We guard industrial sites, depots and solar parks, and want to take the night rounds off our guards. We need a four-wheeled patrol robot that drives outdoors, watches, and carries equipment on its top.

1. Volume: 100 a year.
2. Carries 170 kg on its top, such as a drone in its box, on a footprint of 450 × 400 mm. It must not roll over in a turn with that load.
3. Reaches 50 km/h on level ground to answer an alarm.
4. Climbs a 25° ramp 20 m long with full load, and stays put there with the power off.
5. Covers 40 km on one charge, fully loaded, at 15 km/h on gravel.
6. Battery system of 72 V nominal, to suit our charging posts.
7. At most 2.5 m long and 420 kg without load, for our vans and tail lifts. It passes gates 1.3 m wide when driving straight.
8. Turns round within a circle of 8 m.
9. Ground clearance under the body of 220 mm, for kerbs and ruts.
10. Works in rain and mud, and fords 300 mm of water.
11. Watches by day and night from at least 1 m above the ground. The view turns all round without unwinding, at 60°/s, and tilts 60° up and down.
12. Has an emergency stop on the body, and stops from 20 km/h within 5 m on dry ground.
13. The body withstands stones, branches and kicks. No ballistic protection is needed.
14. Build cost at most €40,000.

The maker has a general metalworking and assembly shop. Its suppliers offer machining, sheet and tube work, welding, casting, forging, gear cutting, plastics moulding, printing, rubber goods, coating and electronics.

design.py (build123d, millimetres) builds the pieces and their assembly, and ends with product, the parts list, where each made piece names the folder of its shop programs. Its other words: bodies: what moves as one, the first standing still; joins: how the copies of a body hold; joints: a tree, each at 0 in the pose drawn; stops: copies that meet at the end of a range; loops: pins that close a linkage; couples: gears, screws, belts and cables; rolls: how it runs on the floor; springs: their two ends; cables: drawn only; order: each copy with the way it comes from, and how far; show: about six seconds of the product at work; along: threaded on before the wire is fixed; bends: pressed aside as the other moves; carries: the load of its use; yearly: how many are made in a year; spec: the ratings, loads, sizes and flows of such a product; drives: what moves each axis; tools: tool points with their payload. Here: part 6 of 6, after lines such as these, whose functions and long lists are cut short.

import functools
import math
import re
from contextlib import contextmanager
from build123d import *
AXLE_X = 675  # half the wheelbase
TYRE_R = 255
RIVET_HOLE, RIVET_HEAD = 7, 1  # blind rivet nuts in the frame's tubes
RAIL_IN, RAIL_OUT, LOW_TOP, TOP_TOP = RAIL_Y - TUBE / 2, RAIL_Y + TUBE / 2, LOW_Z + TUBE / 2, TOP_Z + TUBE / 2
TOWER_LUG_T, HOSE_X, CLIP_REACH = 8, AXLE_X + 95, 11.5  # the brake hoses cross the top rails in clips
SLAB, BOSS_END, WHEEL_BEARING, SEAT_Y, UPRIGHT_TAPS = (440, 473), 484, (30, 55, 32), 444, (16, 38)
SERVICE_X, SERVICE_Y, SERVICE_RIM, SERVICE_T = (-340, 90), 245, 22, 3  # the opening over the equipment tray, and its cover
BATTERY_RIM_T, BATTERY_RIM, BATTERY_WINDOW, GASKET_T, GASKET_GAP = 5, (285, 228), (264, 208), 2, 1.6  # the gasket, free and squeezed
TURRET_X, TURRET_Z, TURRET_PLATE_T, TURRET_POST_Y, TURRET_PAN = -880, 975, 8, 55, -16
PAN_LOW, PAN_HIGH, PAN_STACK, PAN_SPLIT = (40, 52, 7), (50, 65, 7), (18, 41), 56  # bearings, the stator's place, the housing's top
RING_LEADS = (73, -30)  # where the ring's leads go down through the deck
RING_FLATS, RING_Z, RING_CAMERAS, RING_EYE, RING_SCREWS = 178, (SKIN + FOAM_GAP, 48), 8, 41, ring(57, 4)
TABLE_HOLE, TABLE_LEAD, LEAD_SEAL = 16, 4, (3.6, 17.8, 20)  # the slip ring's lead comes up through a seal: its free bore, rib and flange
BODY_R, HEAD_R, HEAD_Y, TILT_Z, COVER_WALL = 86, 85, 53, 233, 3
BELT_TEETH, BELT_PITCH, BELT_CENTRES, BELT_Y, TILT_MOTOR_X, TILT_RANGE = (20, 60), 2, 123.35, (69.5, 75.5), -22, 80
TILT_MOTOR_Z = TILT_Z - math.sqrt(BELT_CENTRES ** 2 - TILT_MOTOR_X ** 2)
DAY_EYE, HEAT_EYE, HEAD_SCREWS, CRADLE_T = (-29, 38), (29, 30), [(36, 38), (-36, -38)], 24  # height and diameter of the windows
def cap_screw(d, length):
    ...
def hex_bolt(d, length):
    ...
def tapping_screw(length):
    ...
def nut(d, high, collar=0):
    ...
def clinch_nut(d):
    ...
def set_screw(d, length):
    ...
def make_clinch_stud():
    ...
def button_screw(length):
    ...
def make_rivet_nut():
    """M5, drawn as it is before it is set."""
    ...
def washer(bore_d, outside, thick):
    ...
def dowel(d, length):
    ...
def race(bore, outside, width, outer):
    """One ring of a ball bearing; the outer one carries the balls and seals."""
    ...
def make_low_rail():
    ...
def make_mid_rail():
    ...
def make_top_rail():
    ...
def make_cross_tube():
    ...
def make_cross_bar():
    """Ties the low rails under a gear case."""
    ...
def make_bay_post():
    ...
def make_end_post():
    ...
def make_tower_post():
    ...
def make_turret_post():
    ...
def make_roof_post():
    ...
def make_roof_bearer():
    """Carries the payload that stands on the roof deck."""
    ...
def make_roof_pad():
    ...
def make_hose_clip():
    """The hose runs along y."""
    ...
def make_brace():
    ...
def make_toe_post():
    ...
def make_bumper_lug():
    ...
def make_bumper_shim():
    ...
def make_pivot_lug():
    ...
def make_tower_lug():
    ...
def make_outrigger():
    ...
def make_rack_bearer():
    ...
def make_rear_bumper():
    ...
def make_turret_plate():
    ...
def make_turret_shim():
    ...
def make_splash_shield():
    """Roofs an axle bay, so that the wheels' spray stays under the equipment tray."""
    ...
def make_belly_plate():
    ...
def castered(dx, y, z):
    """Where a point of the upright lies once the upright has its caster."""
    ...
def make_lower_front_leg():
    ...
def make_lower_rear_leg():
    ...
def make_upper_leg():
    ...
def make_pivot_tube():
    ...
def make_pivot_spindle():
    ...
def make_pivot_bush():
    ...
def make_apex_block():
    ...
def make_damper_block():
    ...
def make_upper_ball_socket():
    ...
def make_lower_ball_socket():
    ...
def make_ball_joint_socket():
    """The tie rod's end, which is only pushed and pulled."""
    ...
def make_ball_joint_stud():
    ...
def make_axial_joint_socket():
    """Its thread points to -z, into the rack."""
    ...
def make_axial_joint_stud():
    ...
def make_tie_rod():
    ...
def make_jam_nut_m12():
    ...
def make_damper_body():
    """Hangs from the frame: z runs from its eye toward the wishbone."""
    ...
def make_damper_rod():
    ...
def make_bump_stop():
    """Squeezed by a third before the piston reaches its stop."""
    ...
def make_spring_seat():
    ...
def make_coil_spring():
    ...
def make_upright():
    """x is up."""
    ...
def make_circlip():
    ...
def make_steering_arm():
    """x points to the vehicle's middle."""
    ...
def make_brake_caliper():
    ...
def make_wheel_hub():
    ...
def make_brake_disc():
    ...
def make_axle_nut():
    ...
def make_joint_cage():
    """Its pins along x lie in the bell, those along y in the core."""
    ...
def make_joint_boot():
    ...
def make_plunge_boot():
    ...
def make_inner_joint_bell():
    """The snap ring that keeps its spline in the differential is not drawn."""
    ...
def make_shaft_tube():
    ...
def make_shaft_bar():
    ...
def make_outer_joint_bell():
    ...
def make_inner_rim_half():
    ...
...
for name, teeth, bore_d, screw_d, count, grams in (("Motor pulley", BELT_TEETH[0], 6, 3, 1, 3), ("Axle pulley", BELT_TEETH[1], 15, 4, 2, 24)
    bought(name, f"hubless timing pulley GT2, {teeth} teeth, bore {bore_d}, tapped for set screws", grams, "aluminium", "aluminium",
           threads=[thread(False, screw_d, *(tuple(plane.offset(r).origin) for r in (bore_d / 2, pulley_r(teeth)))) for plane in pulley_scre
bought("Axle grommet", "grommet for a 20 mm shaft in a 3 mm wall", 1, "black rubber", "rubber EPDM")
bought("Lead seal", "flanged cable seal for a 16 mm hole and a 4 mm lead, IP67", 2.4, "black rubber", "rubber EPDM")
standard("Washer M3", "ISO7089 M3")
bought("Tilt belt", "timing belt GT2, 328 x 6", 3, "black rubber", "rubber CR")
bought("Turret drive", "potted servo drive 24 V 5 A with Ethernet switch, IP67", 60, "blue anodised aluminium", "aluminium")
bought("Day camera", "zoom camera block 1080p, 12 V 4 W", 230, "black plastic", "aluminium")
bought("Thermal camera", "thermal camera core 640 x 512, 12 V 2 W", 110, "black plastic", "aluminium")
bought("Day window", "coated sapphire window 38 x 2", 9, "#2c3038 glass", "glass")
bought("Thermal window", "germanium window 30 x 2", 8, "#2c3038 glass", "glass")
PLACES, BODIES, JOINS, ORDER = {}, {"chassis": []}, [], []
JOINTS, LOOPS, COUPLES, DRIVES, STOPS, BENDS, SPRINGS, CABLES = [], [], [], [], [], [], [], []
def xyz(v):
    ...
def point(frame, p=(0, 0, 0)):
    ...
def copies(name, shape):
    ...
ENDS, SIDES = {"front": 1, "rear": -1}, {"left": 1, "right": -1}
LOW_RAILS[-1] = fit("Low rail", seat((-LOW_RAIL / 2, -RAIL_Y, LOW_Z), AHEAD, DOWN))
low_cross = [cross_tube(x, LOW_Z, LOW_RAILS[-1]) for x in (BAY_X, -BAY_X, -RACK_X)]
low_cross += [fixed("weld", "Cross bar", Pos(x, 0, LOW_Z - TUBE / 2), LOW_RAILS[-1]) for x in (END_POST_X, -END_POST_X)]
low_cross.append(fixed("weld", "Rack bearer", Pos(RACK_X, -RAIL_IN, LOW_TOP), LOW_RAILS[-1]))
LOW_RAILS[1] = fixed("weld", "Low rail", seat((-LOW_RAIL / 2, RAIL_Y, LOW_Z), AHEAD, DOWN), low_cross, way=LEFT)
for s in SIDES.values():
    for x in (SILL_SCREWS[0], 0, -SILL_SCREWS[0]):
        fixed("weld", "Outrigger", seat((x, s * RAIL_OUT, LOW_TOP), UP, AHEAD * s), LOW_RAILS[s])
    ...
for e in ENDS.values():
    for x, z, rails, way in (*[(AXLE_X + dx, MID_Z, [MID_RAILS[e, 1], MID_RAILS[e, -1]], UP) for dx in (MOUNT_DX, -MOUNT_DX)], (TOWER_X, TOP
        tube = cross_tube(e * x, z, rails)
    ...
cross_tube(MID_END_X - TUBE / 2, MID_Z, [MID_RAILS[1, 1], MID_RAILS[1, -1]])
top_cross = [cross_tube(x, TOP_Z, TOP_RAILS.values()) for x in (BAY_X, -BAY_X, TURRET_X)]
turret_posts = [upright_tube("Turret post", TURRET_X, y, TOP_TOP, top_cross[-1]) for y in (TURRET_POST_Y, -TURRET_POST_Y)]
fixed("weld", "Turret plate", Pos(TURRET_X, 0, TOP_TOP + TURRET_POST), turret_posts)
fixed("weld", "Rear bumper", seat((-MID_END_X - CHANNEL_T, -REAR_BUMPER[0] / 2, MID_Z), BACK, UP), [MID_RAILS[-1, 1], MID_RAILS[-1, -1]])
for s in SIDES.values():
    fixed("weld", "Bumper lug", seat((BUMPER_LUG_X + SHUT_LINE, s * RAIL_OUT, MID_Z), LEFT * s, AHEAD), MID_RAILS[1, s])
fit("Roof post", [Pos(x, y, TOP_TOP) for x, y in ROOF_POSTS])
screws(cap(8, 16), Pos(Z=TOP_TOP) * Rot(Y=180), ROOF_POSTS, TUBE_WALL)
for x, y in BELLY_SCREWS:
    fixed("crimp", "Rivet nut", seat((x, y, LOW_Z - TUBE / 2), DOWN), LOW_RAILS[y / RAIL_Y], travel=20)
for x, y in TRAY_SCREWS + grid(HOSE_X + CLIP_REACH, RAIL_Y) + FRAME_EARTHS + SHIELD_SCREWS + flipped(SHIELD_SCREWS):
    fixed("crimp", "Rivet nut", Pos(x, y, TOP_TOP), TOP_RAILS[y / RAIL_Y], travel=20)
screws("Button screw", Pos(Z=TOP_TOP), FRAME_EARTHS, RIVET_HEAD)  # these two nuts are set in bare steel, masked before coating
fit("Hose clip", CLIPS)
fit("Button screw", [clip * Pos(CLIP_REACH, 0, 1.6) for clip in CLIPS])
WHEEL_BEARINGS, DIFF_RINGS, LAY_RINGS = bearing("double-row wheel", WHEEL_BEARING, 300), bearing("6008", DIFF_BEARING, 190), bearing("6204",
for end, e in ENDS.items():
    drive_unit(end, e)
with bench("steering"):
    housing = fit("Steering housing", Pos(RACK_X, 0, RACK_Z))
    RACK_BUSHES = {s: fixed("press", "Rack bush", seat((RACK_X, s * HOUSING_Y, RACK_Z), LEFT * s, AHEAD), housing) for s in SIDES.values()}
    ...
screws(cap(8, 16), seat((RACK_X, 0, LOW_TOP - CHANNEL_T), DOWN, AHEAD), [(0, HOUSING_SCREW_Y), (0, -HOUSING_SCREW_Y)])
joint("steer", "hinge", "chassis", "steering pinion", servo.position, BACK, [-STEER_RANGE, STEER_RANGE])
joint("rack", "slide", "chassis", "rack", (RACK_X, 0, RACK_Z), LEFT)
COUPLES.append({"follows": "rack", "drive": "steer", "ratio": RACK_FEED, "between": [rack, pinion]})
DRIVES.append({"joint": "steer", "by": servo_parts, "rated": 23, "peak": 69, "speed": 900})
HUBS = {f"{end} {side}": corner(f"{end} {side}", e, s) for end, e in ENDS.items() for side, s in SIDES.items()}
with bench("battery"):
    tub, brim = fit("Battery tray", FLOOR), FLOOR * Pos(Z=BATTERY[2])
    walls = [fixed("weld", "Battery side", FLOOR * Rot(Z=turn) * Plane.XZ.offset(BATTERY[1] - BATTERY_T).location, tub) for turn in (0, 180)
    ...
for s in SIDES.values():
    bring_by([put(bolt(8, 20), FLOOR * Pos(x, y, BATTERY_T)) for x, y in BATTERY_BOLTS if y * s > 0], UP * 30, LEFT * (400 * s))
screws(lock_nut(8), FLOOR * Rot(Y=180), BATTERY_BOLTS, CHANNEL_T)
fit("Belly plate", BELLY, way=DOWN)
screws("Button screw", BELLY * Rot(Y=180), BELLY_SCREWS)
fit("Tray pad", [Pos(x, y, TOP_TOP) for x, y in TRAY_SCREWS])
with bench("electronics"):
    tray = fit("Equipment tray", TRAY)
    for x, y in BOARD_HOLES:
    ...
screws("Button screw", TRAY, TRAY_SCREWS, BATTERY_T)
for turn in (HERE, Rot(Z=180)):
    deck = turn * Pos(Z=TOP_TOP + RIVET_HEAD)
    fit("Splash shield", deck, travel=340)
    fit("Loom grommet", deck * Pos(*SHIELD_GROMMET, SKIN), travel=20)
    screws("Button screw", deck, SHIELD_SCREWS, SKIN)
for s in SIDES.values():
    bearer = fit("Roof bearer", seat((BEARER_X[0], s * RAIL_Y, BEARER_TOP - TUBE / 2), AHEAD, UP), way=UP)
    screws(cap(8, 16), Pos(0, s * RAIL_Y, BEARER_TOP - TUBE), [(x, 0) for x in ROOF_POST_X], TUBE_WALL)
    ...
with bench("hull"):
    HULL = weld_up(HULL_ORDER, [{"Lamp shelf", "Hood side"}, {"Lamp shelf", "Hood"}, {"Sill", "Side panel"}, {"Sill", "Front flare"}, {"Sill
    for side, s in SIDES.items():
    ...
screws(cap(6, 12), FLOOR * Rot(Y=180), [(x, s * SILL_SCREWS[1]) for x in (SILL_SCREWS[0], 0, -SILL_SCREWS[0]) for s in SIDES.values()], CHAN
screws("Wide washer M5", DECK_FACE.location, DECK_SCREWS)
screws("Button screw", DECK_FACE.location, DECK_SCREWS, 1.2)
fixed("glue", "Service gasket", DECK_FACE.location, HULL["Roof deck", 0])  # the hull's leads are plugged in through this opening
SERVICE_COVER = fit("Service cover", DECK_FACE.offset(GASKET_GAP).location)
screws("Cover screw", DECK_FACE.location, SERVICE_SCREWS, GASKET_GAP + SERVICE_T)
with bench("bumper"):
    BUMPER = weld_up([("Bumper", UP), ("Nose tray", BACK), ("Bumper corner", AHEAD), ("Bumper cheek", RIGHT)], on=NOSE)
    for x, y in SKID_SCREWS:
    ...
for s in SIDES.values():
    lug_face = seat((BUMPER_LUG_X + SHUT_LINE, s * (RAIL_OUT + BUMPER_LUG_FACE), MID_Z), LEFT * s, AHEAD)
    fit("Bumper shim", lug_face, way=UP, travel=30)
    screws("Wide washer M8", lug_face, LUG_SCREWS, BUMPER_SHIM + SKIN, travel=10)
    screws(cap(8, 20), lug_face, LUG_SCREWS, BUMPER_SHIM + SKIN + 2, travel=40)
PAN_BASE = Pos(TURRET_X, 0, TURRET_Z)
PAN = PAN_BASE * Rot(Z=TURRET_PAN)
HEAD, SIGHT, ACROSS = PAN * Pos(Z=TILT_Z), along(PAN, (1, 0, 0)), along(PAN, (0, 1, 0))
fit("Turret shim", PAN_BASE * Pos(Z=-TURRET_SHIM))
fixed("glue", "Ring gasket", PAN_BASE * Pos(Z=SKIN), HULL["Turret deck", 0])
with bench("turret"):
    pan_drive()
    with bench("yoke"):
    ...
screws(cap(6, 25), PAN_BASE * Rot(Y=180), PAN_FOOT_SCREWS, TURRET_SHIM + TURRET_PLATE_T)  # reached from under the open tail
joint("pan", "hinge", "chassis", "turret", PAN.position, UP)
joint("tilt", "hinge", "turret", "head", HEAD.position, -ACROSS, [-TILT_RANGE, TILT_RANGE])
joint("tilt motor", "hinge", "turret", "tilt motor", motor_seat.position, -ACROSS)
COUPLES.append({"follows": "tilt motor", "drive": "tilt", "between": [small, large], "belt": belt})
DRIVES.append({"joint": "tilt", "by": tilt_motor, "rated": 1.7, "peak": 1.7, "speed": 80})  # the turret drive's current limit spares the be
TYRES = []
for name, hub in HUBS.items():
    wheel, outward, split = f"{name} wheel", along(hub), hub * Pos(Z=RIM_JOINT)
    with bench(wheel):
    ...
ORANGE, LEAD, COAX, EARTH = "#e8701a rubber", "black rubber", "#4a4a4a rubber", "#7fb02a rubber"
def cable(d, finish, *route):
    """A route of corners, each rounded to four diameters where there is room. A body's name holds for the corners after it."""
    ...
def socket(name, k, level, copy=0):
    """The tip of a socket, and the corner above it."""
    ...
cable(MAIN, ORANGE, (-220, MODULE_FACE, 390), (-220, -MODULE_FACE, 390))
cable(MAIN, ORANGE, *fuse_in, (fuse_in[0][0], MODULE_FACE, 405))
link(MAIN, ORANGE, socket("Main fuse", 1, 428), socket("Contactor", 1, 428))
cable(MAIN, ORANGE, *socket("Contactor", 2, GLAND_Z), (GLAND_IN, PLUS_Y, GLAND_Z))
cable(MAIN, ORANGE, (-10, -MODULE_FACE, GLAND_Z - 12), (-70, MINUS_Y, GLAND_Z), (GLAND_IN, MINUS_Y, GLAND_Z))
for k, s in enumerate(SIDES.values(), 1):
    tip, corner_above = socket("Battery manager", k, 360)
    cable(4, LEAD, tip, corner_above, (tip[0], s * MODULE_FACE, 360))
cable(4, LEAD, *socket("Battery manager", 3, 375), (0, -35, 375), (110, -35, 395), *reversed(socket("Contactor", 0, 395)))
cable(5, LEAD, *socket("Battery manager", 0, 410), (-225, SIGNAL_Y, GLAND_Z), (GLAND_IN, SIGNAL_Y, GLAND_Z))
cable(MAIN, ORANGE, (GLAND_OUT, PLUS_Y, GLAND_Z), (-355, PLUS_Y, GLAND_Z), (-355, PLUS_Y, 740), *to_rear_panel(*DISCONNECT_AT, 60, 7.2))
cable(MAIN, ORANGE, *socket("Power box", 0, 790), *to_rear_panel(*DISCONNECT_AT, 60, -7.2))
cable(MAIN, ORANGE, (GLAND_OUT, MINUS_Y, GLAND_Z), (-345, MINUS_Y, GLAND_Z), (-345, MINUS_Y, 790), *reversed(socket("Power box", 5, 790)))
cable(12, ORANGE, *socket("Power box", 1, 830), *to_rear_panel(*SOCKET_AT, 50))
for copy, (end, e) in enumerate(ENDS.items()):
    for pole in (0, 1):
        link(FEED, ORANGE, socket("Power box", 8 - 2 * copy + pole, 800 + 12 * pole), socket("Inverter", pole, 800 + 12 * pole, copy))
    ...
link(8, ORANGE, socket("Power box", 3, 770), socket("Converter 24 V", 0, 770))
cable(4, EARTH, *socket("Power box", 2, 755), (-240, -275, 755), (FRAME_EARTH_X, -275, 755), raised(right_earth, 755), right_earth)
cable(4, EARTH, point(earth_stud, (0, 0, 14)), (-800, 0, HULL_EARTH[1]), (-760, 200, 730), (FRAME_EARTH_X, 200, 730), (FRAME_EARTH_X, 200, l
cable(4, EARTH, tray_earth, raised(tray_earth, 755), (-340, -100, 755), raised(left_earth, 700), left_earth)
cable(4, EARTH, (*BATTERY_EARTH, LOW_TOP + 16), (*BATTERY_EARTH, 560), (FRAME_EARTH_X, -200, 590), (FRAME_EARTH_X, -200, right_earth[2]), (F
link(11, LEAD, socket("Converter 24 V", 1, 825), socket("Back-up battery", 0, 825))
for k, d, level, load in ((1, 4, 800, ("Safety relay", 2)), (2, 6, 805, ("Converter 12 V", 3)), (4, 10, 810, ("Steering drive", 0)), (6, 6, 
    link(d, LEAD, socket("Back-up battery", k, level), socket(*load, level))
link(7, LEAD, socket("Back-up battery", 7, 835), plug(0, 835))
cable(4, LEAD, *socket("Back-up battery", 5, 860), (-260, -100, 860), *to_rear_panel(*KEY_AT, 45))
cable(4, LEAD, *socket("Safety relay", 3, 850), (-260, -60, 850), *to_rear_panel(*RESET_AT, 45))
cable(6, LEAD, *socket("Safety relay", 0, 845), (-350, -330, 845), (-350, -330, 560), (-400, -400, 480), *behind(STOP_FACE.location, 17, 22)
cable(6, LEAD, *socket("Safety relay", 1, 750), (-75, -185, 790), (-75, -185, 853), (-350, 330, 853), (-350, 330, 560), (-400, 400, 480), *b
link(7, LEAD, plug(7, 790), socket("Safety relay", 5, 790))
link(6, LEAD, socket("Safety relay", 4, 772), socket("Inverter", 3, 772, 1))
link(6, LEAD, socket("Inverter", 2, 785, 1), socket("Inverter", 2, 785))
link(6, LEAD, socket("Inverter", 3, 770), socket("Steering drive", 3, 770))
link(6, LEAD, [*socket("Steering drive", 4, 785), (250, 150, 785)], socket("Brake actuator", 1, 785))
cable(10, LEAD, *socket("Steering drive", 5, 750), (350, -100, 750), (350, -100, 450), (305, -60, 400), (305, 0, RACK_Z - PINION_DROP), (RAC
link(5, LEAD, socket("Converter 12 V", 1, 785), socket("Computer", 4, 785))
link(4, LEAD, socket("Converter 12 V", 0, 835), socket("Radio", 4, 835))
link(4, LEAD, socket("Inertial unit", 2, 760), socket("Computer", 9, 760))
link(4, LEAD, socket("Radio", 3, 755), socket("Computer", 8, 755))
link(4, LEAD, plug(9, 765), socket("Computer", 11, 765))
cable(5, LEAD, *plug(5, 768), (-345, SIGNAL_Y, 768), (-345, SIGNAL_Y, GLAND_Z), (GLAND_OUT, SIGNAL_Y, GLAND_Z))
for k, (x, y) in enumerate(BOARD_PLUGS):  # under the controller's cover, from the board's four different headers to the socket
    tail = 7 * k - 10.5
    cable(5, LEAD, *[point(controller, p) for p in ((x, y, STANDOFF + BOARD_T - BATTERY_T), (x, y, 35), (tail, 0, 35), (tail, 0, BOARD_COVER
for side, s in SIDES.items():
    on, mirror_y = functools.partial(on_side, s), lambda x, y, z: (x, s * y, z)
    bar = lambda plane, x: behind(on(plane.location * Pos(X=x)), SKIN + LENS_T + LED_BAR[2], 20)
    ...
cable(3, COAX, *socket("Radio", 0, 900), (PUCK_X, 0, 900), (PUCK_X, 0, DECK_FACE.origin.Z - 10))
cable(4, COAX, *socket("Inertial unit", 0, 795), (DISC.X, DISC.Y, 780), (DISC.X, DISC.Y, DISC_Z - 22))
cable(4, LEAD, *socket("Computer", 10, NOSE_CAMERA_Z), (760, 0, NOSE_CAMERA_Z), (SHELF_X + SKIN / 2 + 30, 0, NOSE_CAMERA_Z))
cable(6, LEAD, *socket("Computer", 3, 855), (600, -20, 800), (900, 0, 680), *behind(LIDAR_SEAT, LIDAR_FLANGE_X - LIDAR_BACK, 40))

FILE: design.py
# Turret
fixed_at, turning, tilting = (functools.partial(point, frame) for frame in (PAN_BASE, PAN, HEAD))
for source, y in ((socket("Back-up battery", 8, 880), -3), (socket("Computer", 1, 870), 3)):
    cable(5, LEAD, *source, (TURRET_X, y, source[1][2]), fixed_at((0, y, -10)))
cable(4, LEAD, *socket("Steering drive", 1, 890), (60, -80, 890), (TURRET_X, 33, 890), fixed_at((0, 33, PAN_STACK[0] - 5.5)))
(leads_x, leads_y), RING_MID = RING_LEADS, sum(RING_Z) / 2
cable(3, LEAD, *socket("Steering drive", 2, 905), (60, -80, 905), (TURRET_X + leads_x, leads_y - 1.6, 905), fixed_at((leads_x, leads_y - 1.6, 70)), fixed_at((58, 0, 70)), fixed_at((47, 0, 70)))
cable(3, LEAD, *socket("Computer", 7, 885), (TURRET_X + leads_x, leads_y + 1.6, 885), fixed_at((leads_x, leads_y + 1.6, RING_MID)), fixed_at((leads_x, -14, RING_MID)))
for a, b in zip(ring_faces(), ring_faces()[1:]):
    cable(2, LEAD, *[fixed_at(face.from_local_coords((x, 0, -14))) for face, x in ((a, 14), (a, (RING_FLATS / 2 - 14) * math.tan(math.pi / RING_CAMERAS)), (b, -14))])
cable(TABLE_LEAD, LEAD, "turret", *map(turning, [(0, 0, 39), (0, 0, 112), (22, 0, 112)]))
cable(3, LEAD, "turret", *map(turning, [(30, 18, 106), (30, 38, 106), (TILT_MOTOR_X, 38, TILT_MOTOR_Z), (TILT_MOTOR_X, 22, TILT_MOTOR_Z)]))
cable(2, LEAD, "turret", *map(turning, [(50, 18, 104), (50, 60, 104), (42.5, 68, 125), (34, 70, 150), (30, 69.5, 215), (24, 69.5, TILT_READER[0][1]), (12, 69.5, TILT_READER[0][1])]))
cable(2, LEAD, "turret", *map(turning, [(45, 18, 108), (45, 60, 108), (42.5, 68.5, 118), (30, 73, 135), (0, 81.5, 190), (0, 81.5, TILT_Z)]), "head", *map(tilting, [(0, 18, 0), (-24, 18, 0), (-34, 0, DAY_EYE[0] + DAY_EYE[1] / 2)]))
cable(2, LEAD, "head", *map(tilting, [(-20, 0, DAY_EYE[0] + DAY_EYE[1] / 2), (-20, 0, HEAT_EYE[0] - HEAT_EYE[1] / 2)]))

# Brake hoses: each hangs from its clip with slack for the wheel's travel and lock
for k, (end, side) in enumerate((end, side) for end in ENDS for side in SIDES):
    at, clip, level = lambda dx, y, z: (ENDS[end] * (AXLE_X + dx), SIDES[side] * y, z), HOSE_X - AXLE_X, TOP_TOP + RIVET_HEAD + 5.3
    cable(6, LEAD, *socket("Brake actuator", 5 - k, 790), *[(100, 90, 790)] * (end == "rear"), at(-295, 108, 790), at(-200, 108, level), at(clip, 108, level), at(clip, 215, level), at(100, 225, 480),
          f"{end} {side} upright", *[at(*castered(88, y, TYRE_R)) for y in (300, SLAB[0] - 6)])


if __name__ == "__main__":
    assembly = Compound(children=[
        *copies("Low rail", make_low_rail()),  # Low rail
        *copies("Cross tube", make_cross_tube()),  # Cross tube
        *copies("Cross bar", make_cross_bar()),  # Cross bar
        *copies("Rack bearer", make_rack_bearer()),  # Rack bearer
        *copies("Outrigger", make_outrigger()),  # Outrigger
        *copies("Bay post", make_bay_post()),  # Bay post
        *copies("End post", make_end_post()),  # End post
        *copies("Mid rail", make_mid_rail()),  # Mid rail
        *copies("Brace", make_brace()),  # Brace
        *copies("Tower post", make_tower_post()),  # Tower post
        *copies("Toe post", make_toe_post()),  # Toe post
        *copies("Top rail", make_top_rail()),  # Top rail
        *copies("Pivot lug", make_pivot_lug()),  # Pivot lug
        *copies("Tower lug", make_tower_lug()),  # Tower lug
        *copies("Turret post", make_turret_post()),  # Turret post
        *copies("Turret plate", make_turret_plate()),  # Turret plate
        *copies("Rear bumper", make_rear_bumper()),  # Rear bumper
        *copies("Bumper lug", make_bumper_lug()),  # Bumper lug
        *copies("Roof post", make_roof_post()),  # Roof post
        *copies("Cap screw M8x16", cap_screw(8, 16)),  # Cap screw M8x16
        *copies("Rivet nut", make_rivet_nut()),  # Rivet nut
        *copies("Button screw", button_screw(20)),  # Button screw
        *copies("Hose clip", make_hose_clip()),  # Hose clip
        *copies("Gear case", make_gear_case()),  # Gear case
        *copies("Mount bush", make_mount_bush()),  # Mount bush
        *copies("Dowel 6x20", dowel(6, 20)),  # Dowel 6x20
        *copies("Bearing 6204 inner", race(20, 47, 14, outer=False)),  # Bearing 6204 inner
        *copies("Bearing 6204 outer", race(20, 47, 14, outer=True)),  # Bearing 6204 outer
        *copies("Differential bell", make_differential_bell()),  # Differential bell
        *copies("Cap screw M6x20", cap_screw(6, 20)),  # Cap screw M6x20
        *copies("Bearing 6008 inner", race(40, 68, 15, outer=False)),  # Bearing 6008 inner
        *copies("Bearing 6008 outer", race(40, 68, 15, outer=True)),  # Bearing 6008 outer
        *copies("Layshaft", make_layshaft()),  # Layshaft
        *copies("Layshaft key", make_layshaft_key()),  # Layshaft key
        *copies("Lay wheel", make_lay_wheel()),  # Lay wheel
        *copies("Differential carrier", make_differential_carrier()),  # Differential carrier
        *copies("Differential output", make_differential_output()),  # Differential output
        *copies("Final wheel", make_final_wheel()),  # Final wheel
        *copies("Cap screw M8x20", cap_screw(8, 20)),  # Cap screw M8x20
        *copies("Gear cover", make_gear_cover()),  # Gear cover
        *copies("Breather", make_breather()),  # Breather
        *copies("Oil plug", make_oil_plug()),  # Oil plug
        *copies("Output seal", make_output_seal()),  # Output seal
        *copies("Bolt M10x70", hex_bolt(10, 70)),  # Bolt M10x70
        *copies("Lock nut M10", nut(10, 8.4, 3)),  # Lock nut M10
        *copies("Traction motor", make_traction_motor()),  # Traction motor
        *copies("Traction rotor", make_traction_rotor()),  # Traction rotor
        *copies("Motor key", make_motor_key()),  # Motor key
        *copies("Motor pinion", make_motor_pinion()),  # Motor pinion
        *copies("Motor end washer", washer(6.4, 25, 1.5)),  # Motor end washer
        *copies("Cap screw M6x16", cap_screw(6, 16)),  # Cap screw M6x16
        *copies("Parking brake", make_parking_brake()),  # Parking brake
        *copies("Parking brake disc", make_parking_brake_disc()),  # Parking brake disc
        *copies("Cap screw M6x65", cap_screw(6, 65)),  # Cap screw M6x65
        *copies("Steering housing", make_steering_housing()),  # Steering housing
        *copies("Rack bush", make_rack_bush()),  # Rack bush
        *copies("Steering rack", make_steering_rack()),  # Steering rack
        *copies("Steering servo", make_steering_servo()),  # Steering servo
        *copies("Steering servo shaft", make_steering_servo_shaft()),  # Steering servo shaft
        *copies("Servo key", make_servo_key()),  # Servo key
        *copies("Steering pinion", make_steering_pinion()),  # Steering pinion
        *copies("Servo end washer", washer(5.3, 20, 1.2)),  # Servo end washer
        *copies("Cap screw M5x12", cap_screw(5, 12)),  # Cap screw M5x12
        *copies("Cap screw M5x16", cap_screw(5, 16)),  # Cap screw M5x16
        *copies("Yoke plug", make_yoke_plug()),  # Yoke plug
        *copies("Yoke pad", make_yoke_pad()),  # Yoke pad
        *copies("Pivot tube", make_pivot_tube()),  # Pivot tube
        *copies("Lower front leg", make_lower_front_leg()),  # Lower front leg
        *copies("Lower rear leg", make_lower_rear_leg()),  # Lower rear leg
        *copies("Apex block", make_apex_block()),  # Apex block
        *copies("Pivot bush", make_pivot_bush()),  # Pivot bush
        *copies("Pivot spindle", make_pivot_spindle()),  # Pivot spindle
        *copies("Washer M10", washer(10.5, 20, 2)),  # Washer M10
        *copies("Bolt M10x25", hex_bolt(10, 25)),  # Bolt M10x25
        *copies("Inner joint bell", make_inner_joint_bell()),  # Inner joint bell
        *copies("Joint cage", make_joint_cage()),  # Joint cage
        *copies("Shaft tube", make_shaft_tube()),  # Shaft tube
        *copies("Joint boot", make_joint_boot()),  # Joint boot
        *copies("Plunge boot", make_plunge_boot()),  # Plunge boot
        *copies("Shaft bar", make_shaft_bar()),  # Shaft bar
        *copies("Outer joint bell", make_outer_joint_bell()),  # Outer joint bell
        *copies("Upper leg", make_upper_leg()),  # Upper leg
        *copies("Damper block", make_damper_block()),  # Damper block
        *copies("Rack bellows", make_rack_bellows()),  # Rack bellows
        *copies("Bellows clip", make_bellows_clip()),  # Bellows clip
        *copies("Axial joint socket", make_axial_joint_socket()),  # Axial joint socket
        *copies("Axial joint stud", make_axial_joint_stud()),  # Axial joint stud
        *copies("Jam nut M12", make_jam_nut_m12()),  # Jam nut M12
        *copies("Tie rod", make_tie_rod()),  # Tie rod
        *copies("Ball joint socket", make_ball_joint_socket()),  # Ball joint socket
        *copies("Ball joint stud", make_ball_joint_stud()),  # Ball joint stud
        *copies("Steering arm", make_steering_arm()),  # Steering arm
        *copies("Lock nut M12", nut(12, 10.8, 3.6)),  # Lock nut M12
        *copies("Upright", make_upright()),  # Upright
        *copies("Bearing double-row wheel inner", race(30, 55, 32, outer=False)),  # Bearing double-row wheel inner
        *copies("Bearing double-row wheel outer", race(30, 55, 32, outer=True)),  # Bearing double-row wheel outer
        *copies("Circlip", make_circlip()),  # Circlip
        *copies("Wheel hub", make_wheel_hub()),  # Wheel hub
        *copies("Brake disc", make_brake_disc()),  # Brake disc
        *copies("Bolt M10x45", hex_bolt(10, 45)),  # Bolt M10x45
        *copies("Brake caliper", make_brake_caliper()),  # Brake caliper
        *copies("Cap screw M8x25", cap_screw(8, 25)),  # Cap screw M8x25
        *copies("Lower ball socket", make_lower_ball_socket()),  # Lower ball socket
        *copies("Lower ball stud", make_ball_joint_stud()),  # Lower ball stud
        *copies("Upper ball socket", make_upper_ball_socket()),  # Upper ball socket
        *copies("Upper ball stud", make_ball_joint_stud()),  # Upper ball stud
        *copies("Cap screw M10x40", cap_screw(10, 40)),  # Cap screw M10x40
        *copies("Cap screw M10x35", cap_screw(10, 35)),  # Cap screw M10x35
        *copies("Axle nut", make_axle_nut()),  # Axle nut
        *copies("Damper body", make_damper_body()),  # Damper body
        *copies("Damper rod", make_damper_rod()),  # Damper rod
        *copies("Bump stop", make_bump_stop()),  # Bump stop
        *copies("Coil spring", make_coil_spring()),  # Coil spring
        *copies("Spring seat", make_spring_seat()),  # Spring seat
        *copies("Bolt M10x50", hex_bolt(10, 50)),  # Bolt M10x50
        *copies("Bolt M10x55", hex_bolt(10, 55)),  # Bolt M10x55
        *copies("Battery tray", make_battery_tray()),  # Battery tray
        *copies("Battery side", make_battery_side()),  # Battery side
        *copies("Battery rim", make_battery_rim()),  # Battery rim
        *copies("Clinch stud", make_clinch_stud()),  # Clinch stud
        *copies("Lock nut M6", nut(6, 5.2, 1.8)),  # Lock nut M6
        *copies("Battery module", make_battery_module()),  # Battery module
        *copies("Contactor", make_contactor()),  # Contactor
        *copies("Main fuse", make_main_fuse()),  # Main fuse
        *copies("Battery manager", make_battery_manager()),  # Battery manager
        *copies("Bonded seal ring", make_bonded_seal_ring()),  # Bonded seal ring
        *copies("Bonded seal lip", make_bonded_seal_lip()),  # Bonded seal lip
        *copies("Battery vent", make_battery_vent()),  # Battery vent
        *copies("Panel nut", make_panel_nut()),  # Panel nut
        *copies("Plus connector", make_battery_connector()),  # Plus connector
        *copies("Battery gland nut", make_battery_gland_nut()),  # Battery gland nut
        *copies("Minus connector", make_battery_connector()),  # Minus connector
        *copies("Signal connector", make_battery_connector()),  # Signal connector
        *copies("Battery gasket", make_battery_gasket()),  # Battery gasket
        *copies("Battery cover", make_battery_cover()),  # Battery cover
        *copies("Cap screw M4x10", cap_screw(4, 10)),  # Cap screw M4x10
        *copies("Bolt M8x20", hex_bolt(8, 20)),  # Bolt M8x20
        *copies("Lock nut M8", nut(8, 6.8, 2.4)),  # Lock nut M8
        *copies("Belly plate", make_belly_plate()),  # Belly plate
        *copies("Tray pad", make_tray_pad()),  # Tray pad
        *copies("Equipment tray", make_equipment_tray()),  # Equipment tray
        *copies("Standoff", make_standoff()),  # Standoff
        *copies("Clinch nut M5", clinch_nut(5)),  # Clinch nut M5
        *copies("Cap screw M5x10", cap_screw(5, 10)),  # Cap screw M5x10
        *copies("Inverter", make_inverter()),  # Inverter
        *copies("Computer", make_computer()),  # Computer
        *copies("Power box", make_power_box()),  # Power box
        *copies("Converter 24 V", make_converter_24_v()),  # Converter 24 V
        *copies("Converter 12 V", make_converter_12_v()),  # Converter 12 V
        *copies("Steering drive", make_steering_drive()),  # Steering drive
        *copies("Radio", make_radio()),  # Radio
        *copies("Inertial unit", make_inertial_unit()),  # Inertial unit
        *copies("Brake actuator", make_brake_actuator()),  # Brake actuator
        *copies("Back-up battery", make_back_up_battery()),  # Back-up battery
        *copies("Safety relay", make_safety_relay()),  # Safety relay
        *copies("Controller board", make_controller_board()),  # Controller board
        *copies("Cap screw M3x6", cap_screw(3, 6)),  # Cap screw M3x6
        *copies("Controller gasket", make_controller_gasket()),  # Controller gasket
        *copies("Controller cover", make_controller_cover()),  # Controller cover
        *copies("Controller socket", make_controller_socket()),  # Controller socket
        *copies("Controller socket nut", make_controller_socket_nut()),  # Controller socket nut
        *copies("Splash shield", make_splash_shield()),  # Splash shield
        *copies("Loom grommet", make_loom_grommet()),  # Loom grommet
        *copies("Roof bearer", make_roof_bearer()),  # Roof bearer
        *copies("Roof pad", make_roof_pad()),  # Roof pad
        *copies("Roof deck", make_roof_deck()),  # Roof deck
        *copies("Turret deck", make_turret_deck()),  # Turret deck
        *copies("Tail cap", make_tail_cap()),  # Tail cap
        *copies("Hood", make_hood()),  # Hood
        *copies("Lamp shelf", make_lamp_shelf()),  # Lamp shelf
        *copies("Hood side right", make_hood_side_right()),  # Hood side right
        *copies("Hood side left", make_hood_side_left()),  # Hood side left
        *copies("Brow", make_brow()),  # Brow
        *copies("Hood fillet right", make_hood_fillet_right()),  # Hood fillet right
        *copies("Hood fillet left", make_hood_fillet_left()),  # Hood fillet left
        *copies("Side panel right", make_side_panel_right()),  # Side panel right
        *copies("Side panel left", make_side_panel_left()),  # Side panel left
        *copies("Side closer right", make_side_closer_right()),  # Side closer right
        *copies("Side closer left", make_side_closer_left()),  # Side closer left
        *copies("Quarter right", make_quarter_right()),  # Quarter right
        *copies("Quarter left", make_quarter_left()),  # Quarter left
        *copies("Tail side right", make_tail_side_right()),  # Tail side right
        *copies("Tail side left", make_tail_side_left()),  # Tail side left
        *copies("Tail slope", make_tail_slope()),  # Tail slope
        *copies("Fender right", make_fender_right()),  # Fender right
        *copies("Fender left", make_fender_left()),  # Fender left
        *copies("Nose panel", make_nose_panel()),  # Nose panel
        *copies("Lamp panel right", make_lamp_panel_right()),  # Lamp panel right
        *copies("Lamp panel left", make_lamp_panel_left()),  # Lamp panel left
        *copies("Side undercut", make_side_undercut()),  # Side undercut
        *copies("Front flare right", make_front_flare_right()),  # Front flare right
        *copies("Front flare left", make_front_flare_left()),  # Front flare left
        *copies("Rear flare right", make_rear_flare_right()),  # Rear flare right
        *copies("Rear flare left", make_rear_flare_left()),  # Rear flare left
        *copies("Front arch", make_front_arch()),  # Front arch
        *copies("Rear arch", make_rear_arch()),  # Rear arch
        *copies("Rear panel", make_rear_panel()),  # Rear panel
        *copies("Front liner right", make_front_liner_right()),  # Front liner right
        *copies("Front liner left", make_front_liner_left()),  # Front liner left
        *copies("Rear liner right", make_rear_liner_right()),  # Rear liner right
        *copies("Rear liner left", make_rear_liner_left()),  # Rear liner left
        *copies("Sill", make_sill()),  # Sill
        *copies("Clinch nut M6", clinch_nut(6)),  # Clinch nut M6
        *copies("Front light bezel", make_front_light_bezel()),  # Front light bezel
        *copies("Front light lens", make_front_light_lens()),  # Front light lens
        *copies("LED bar", make_led_bar()),  # LED bar

        *copies("Rear light bezel", make_rear_light_bezel()),  # Rear light bezel
        *copies("Rear light lens", make_rear_light_lens()),  # Rear light lens
        *copies("Fan duct left", make_fan_duct_left()),  # Fan duct left
        *copies("Fan", make_fan()),  # Fan
        *copies("Tapping screw 25", tapping_screw(25)),  # Tapping screw 25
        *copies("Corner recess left", make_corner_recess_left()),  # Corner recess left
        *copies("Running lamp", make_running_lamp()),  # Running lamp
        *copies("Camera mount left", make_camera_mount_left()),  # Camera mount left
        *copies("Tapping screw 13", tapping_screw(13)),  # Tapping screw 13
        *copies("Fender camera", make_fender_camera()),  # Fender camera
        *copies("Fender camera lens", make_fender_camera_lens()),  # Fender camera lens
        *copies("Marker base", make_marker_base()),  # Marker base
        *copies("Marker lens", make_marker_lens()),  # Marker lens
        *copies("Cap screw M4x8", cap_screw(4, 8)),  # Cap screw M4x8
        *copies("Whip foot left", make_whip_foot_left()),  # Whip foot left
        *copies("Aerial insert", make_aerial_insert()),  # Aerial insert
        *copies("Whip base", make_whip_base()),  # Whip base
        *copies("Whip", make_whip()),  # Whip
        *copies("Roof rail", make_roof_rail()),  # Roof rail
        *copies("Vent cowl", make_vent_cowl()),  # Vent cowl
        *copies("Spotlight", make_spotlight()),  # Spotlight
        *copies("Spotlight lens", make_spotlight_lens()),  # Spotlight lens
        *copies("Fan duct right", make_fan_duct_right()),  # Fan duct right
        *copies("Corner recess right", make_corner_recess_right()),  # Corner recess right
        *copies("Camera mount right", make_camera_mount_right()),  # Camera mount right
        *copies("Whip foot right", make_whip_foot_right()),  # Whip foot right
        *copies("Grille", make_grille()),  # Grille
        *copies("Grommet", make_grommet()),  # Grommet
        *copies("Camera block", make_camera_block()),  # Camera block
        *copies("Nose camera", make_nose_camera()),  # Nose camera
        *copies("Disc foot", make_disc_foot()),  # Disc foot
        *copies("Disc aerial", make_disc_aerial()),  # Disc aerial
        *copies("Puck aerial", make_puck_aerial()),  # Puck aerial
        *copies("Charge socket", make_charge_socket()),  # Charge socket
        *copies("Charge socket nut", make_charge_socket_nut()),  # Charge socket nut
        *copies("Service switch", make_service_switch()),  # Service switch
        *copies("Service switch nut", make_service_switch_nut()),  # Service switch nut
        *copies("Key switch", make_key_switch()),  # Key switch
        *copies("Switch nut", make_switch_nut()),  # Switch nut
        *copies("Reset button", make_reset_button()),  # Reset button
        *copies("Stop pad", make_stop_pad()),  # Stop pad
        *copies("Stop switch", make_stop_switch()),  # Stop switch
        *copies("Stop mushroom", make_stop_mushroom()),  # Stop mushroom
        *copies("Stop nut", make_stop_nut()),  # Stop nut
        *copies("Lid gasket", make_lid_gasket()),  # Lid gasket
        *copies("Hood lid", make_hood_lid()),  # Hood lid
        *copies("Lid pull", make_lid_pull()),  # Lid pull
        *copies("Hinge leaf", make_hinge_leaf()),  # Hinge leaf
        *copies("Hinge flap", make_hinge_flap()),  # Hinge flap
        *copies("Low head screw", make_low_head_screw()),  # Low head screw
        *copies("Cap screw M4x6", cap_screw(4, 6)),  # Cap screw M4x6
        *copies("Latch post", make_latch_post()),  # Latch post
        *copies("Latch wing", make_latch_wing()),  # Latch wing
        *copies("Cap screw M6x12", cap_screw(6, 12)),  # Cap screw M6x12
        *copies("Wide washer M5", washer(5.3, 20, 1.2)),  # Wide washer M5
        *copies("Service gasket", make_service_gasket()),  # Service gasket
        *copies("Service cover", make_service_cover()),  # Service cover
        *copies("Cover screw", button_screw(12)),  # Cover screw
        *copies("Bumper", make_bumper()),  # Bumper
        *copies("Nose tray", make_nose_tray()),  # Nose tray
        *copies("Bumper corner", make_bumper_corner()),  # Bumper corner
        *copies("Bumper cheek right", make_bumper_cheek_right()),  # Bumper cheek right
        *copies("Bumper cheek left", make_bumper_cheek_left()),  # Bumper cheek left
        *copies("Skid plate", make_skid_plate()),  # Skid plate
        *copies("Bumper guard", make_bumper_guard()),  # Bumper guard
        *copies("Lidar wedge", make_lidar_wedge()),  # Lidar wedge
        *copies("Tapping screw 16", tapping_screw(16)),  # Tapping screw 16
        *copies("Lidar", make_lidar()),  # Lidar
        *copies("Lidar window", make_lidar_window()),  # Lidar window
        *copies("Radar pod", make_radar_pod()),  # Radar pod
        *copies("Corner radar", make_corner_radar()),  # Corner radar
        *copies("Radar cover", make_radar_cover()),  # Radar cover
        *copies("Bumper shim", make_bumper_shim()),  # Bumper shim
        *copies("Wide washer M8", washer(8.4, 24, 2)),  # Wide washer M8
        *copies("Turret shim", make_turret_shim()),  # Turret shim
        *copies("Ring gasket", make_ring_gasket()),  # Ring gasket
        *copies("Pan housing", make_pan_housing()),  # Pan housing
        *copies("Bearing 6808 inner", race(40, 52, 7, outer=False)),  # Bearing 6808 inner
        *copies("Bearing 6808 outer", race(40, 52, 7, outer=True)),  # Bearing 6808 outer
        *copies("Pan stator", make_pan_stator()),  # Pan stator
        *copies("Pan shaft", make_pan_shaft()),  # Pan shaft
        *copies("Pan rotor", make_pan_rotor()),  # Pan rotor
        *copies("Bearing 6810 inner", race(50, 65, 7, outer=False)),  # Bearing 6810 inner
        *copies("Bearing 6810 outer", race(50, 65, 7, outer=True)),  # Bearing 6810 outer
        *copies("Pan cap", make_pan_cap()),  # Pan cap
        *copies("Cap screw M4x16", cap_screw(4, 16)),  # Cap screw M4x16
        *copies("Pan seal", make_pan_seal()),  # Pan seal
        *copies("Pan encoder ring", make_pan_encoder_ring()),  # Pan encoder ring
        *copies("Encoder reader", make_encoder_reader()),  # Encoder reader
        *copies("Cap screw M3x12", cap_screw(3, 12)),  # Cap screw M3x12
        *copies("Slip ring", make_slip_ring()),  # Slip ring
        *copies("Slip ring rotor", make_slip_ring_rotor()),  # Slip ring rotor
        *copies("Sensor ring", make_sensor_ring()),  # Sensor ring
        *copies("Ring camera", make_ring_camera()),  # Ring camera
        *copies("Turntable", make_turntable()),  # Turntable
        *copies("Lead seal", make_lead_seal()),  # Lead seal
        *copies("Yoke arm", make_yoke_arm()),  # Yoke arm
        *copies("Bearing 6804 inner", race(20, 32, 7, outer=False)),  # Bearing 6804 inner
        *copies("Bearing 6804 outer", race(20, 32, 7, outer=True)),  # Bearing 6804 outer
        *copies("Dowel 6x12", dowel(6, 12)),  # Dowel 6x12
        *copies("Cap screw M5x20", cap_screw(5, 20)),  # Cap screw M5x20
        *copies("Turret drive", make_turret_drive()),  # Turret drive
        *copies("Cap screw M3x8", cap_screw(3, 8)),  # Cap screw M3x8
        *copies("Tilt motor", make_tilt_motor()),  # Tilt motor
        *copies("Tilt motor shaft", make_tilt_motor_shaft()),  # Tilt motor shaft
        *copies("Washer M3", washer(3.2, 7, 0.5)),  # Washer M3
        *copies("Cap screw M3x14", cap_screw(3, 14)),  # Cap screw M3x14
        *copies("Head cradle", make_head_cradle()),  # Head cradle
        *copies("Day camera", make_day_camera()),  # Day camera
        *copies("Cap screw M3x10", cap_screw(3, 10)),  # Cap screw M3x10
        *copies("Thermal camera", make_thermal_camera()),  # Thermal camera
        *copies("Axle grommet", make_axle_grommet()),  # Axle grommet
        *copies("Tilt axle", make_tilt_axle()),  # Tilt axle
        *copies("Head front", make_head_front()),  # Head front
        *copies("Day window", make_day_window()),  # Day window
        *copies("Thermal window", make_thermal_window()),  # Thermal window
        *copies("Head gasket", make_head_gasket()),  # Head gasket
        *copies("Head back", make_head_back()),  # Head back
        *copies("Tapping screw 38", tapping_screw(38)),  # Tapping screw 38
        *copies("Neck cover", make_neck_cover()),  # Neck cover
        *copies("Tapping screw 19", tapping_screw(19)),  # Tapping screw 19
        *copies("Motor pulley", make_motor_pulley()),  # Motor pulley
        *copies("Set screw M3x3", set_screw(3, 3)),  # Set screw M3x3
        *copies("Axle pulley", make_axle_pulley()),  # Axle pulley
        *copies("Set screw M4x10", set_screw(4, 10)),  # Set screw M4x10
        *copies("Tilt belt", make_tilt_belt()),  # Tilt belt
        *copies("Tilt encoder ring", make_tilt_encoder_ring()),  # Tilt encoder ring
        *copies("Turret cheek", make_turret_cheek()),  # Turret cheek
        *copies("Side pod", make_side_pod()),  # Side pod
        *copies("Cap screw M6x25", cap_screw(6, 25)),  # Cap screw M6x25
        *copies("Tyre", make_tyre()),  # Tyre
        *copies("Inner rim half", make_inner_rim_half()),  # Inner rim half
        *copies("Outer rim half", make_outer_rim_half()),  # Outer rim half
        *copies("Tyre valve", make_tyre_valve()),  # Tyre valve
        *copies("Clamp ring", make_clamp_ring()),  # Clamp ring
        *copies("Wheel face", make_wheel_face()),  # Wheel face
        *copies("Wheel cap", make_wheel_cap()),  # Wheel cap
        *copies("Cap knob", make_cap_knob()),  # Cap knob
    ])

def drive(distance, steer=0, bump=None):
    springs = {f"{end} {side} spring": 19 if end == bump else (abs(steer) / 400 + max(0, -s * steer) / 30) * (e > 0) for end, e in ENDS.items() for side, s in SIDES.items()}
    return {"roll": distance, "steer": steer, **springs}


product = {
    "name": "Four-wheeled patrol robot",
    "yearly": 100,
    "pieces": PIECES,
    "bodies": BODIES,
    "joins": JOINS,
    "joints": JOINTS,
    "loops": LOOPS,
    "couples": COUPLES,
    "stops": STOPS,
    "bends": BENDS,
    "springs": SPRINGS,
    "drives": DRIVES,

    # 72 V (76.8 V, 80 Ah; 145 A rated, 235 A for 10 s) on 50 mm2 -> 200 A fuse -> contactor -> 300 A connectors and service switch -> power box
    #     -> a 125 A fuse and 2 x 25 mm2 to each inverter (110 A at most) -> 3 x 25 mm2 (80 A rated, 250 A peak) and an encoder lead to its motor
    #     -> a 25 A fuse and 2 x 2.5 mm2 to the 24 V converter (18 A at most); a 50 A fuse and a relay that the plug's pilot contact closes to the charge socket
    # 24 V, 40 A from its converter -> back-up battery, which the key switch turns on. It starts the robot, and carries all that follows while the contactor is open:
    #     controller board (8 A), safety relay, brake actuator (7 A), computer, 12 V converter, two-axis drive (25 A, 60 A peak: steering servo, pan motor
    #     and its encoder), and through the slip ring the turret drive (tilt motor, tilt encoder, day and thermal camera)
    # Stop buttons (left and right in series, on both contacts) and reset button -> safety relay. At once it takes the torque off both inverters and tells the brake actuator to brake at 0.5 g,
    #     while the steering stays live. After 5 s, at rest, it opens the feed of the parking brakes and the contactor, and the two-axis drive's enable.
    #     It closes again only on the reset button, and only if the contactor's mirror contact has opened.
    # Controller board -> two parking brakes (1.9 A each), contactor coil, fans, spotlights, light strips, left and right markers, each on its own switch;
    #     CAN to all drives, in one lead with the safety relay's cores. It limits speed and steering to 0.3 g sideways, half of what tips the laden robot.
    # 12 V, 12 A from its converter -> radio (whips, puck) and the computer's ports: lidar, radars, cameras, inertial unit (disc aerial)
    "cables": CABLES,
    "order": ORDER,
    "rolls": {"along": [1, 0, 0], "wheels": TYRES},
    "tools": [{"on": "Day camera-1", "at": xyz(point(HEAD, (HEAD_R, 0, 0))), "payload_kg": 0}, {"on": SERVICE_COVER, "at": [0, 0, DECK_FACE.origin.Z + GASKET_GAP + SERVICE_T], "payload_kg": 170}],
    "carries": [{"on": [SERVICE_COVER], "newtons": 1670}],  # strapped to the roof rails; the cover rests on two bearers, to which the deck is screwed
    "show": [
        {"move": {**drive(350, bump="front"), "pan": 30}, "seconds": 0.9},
        {"move": {**drive(700, bump="rear"), "pan": 60}, "seconds": 0.9},
        {"move": {**drive(1050, 110), "tilt": 45}, "seconds": 1.2},
        {"move": {**drive(1400, -110), "pan": -110, "tilt": -40}, "seconds": 1.7},
        {"move": {**drive(1750), "pan": 0, "tilt": 0}, "seconds": 1.3},
    ],
    "spec": {"grams": 375000, "size": [2200, None, None], "volts": 72},
}
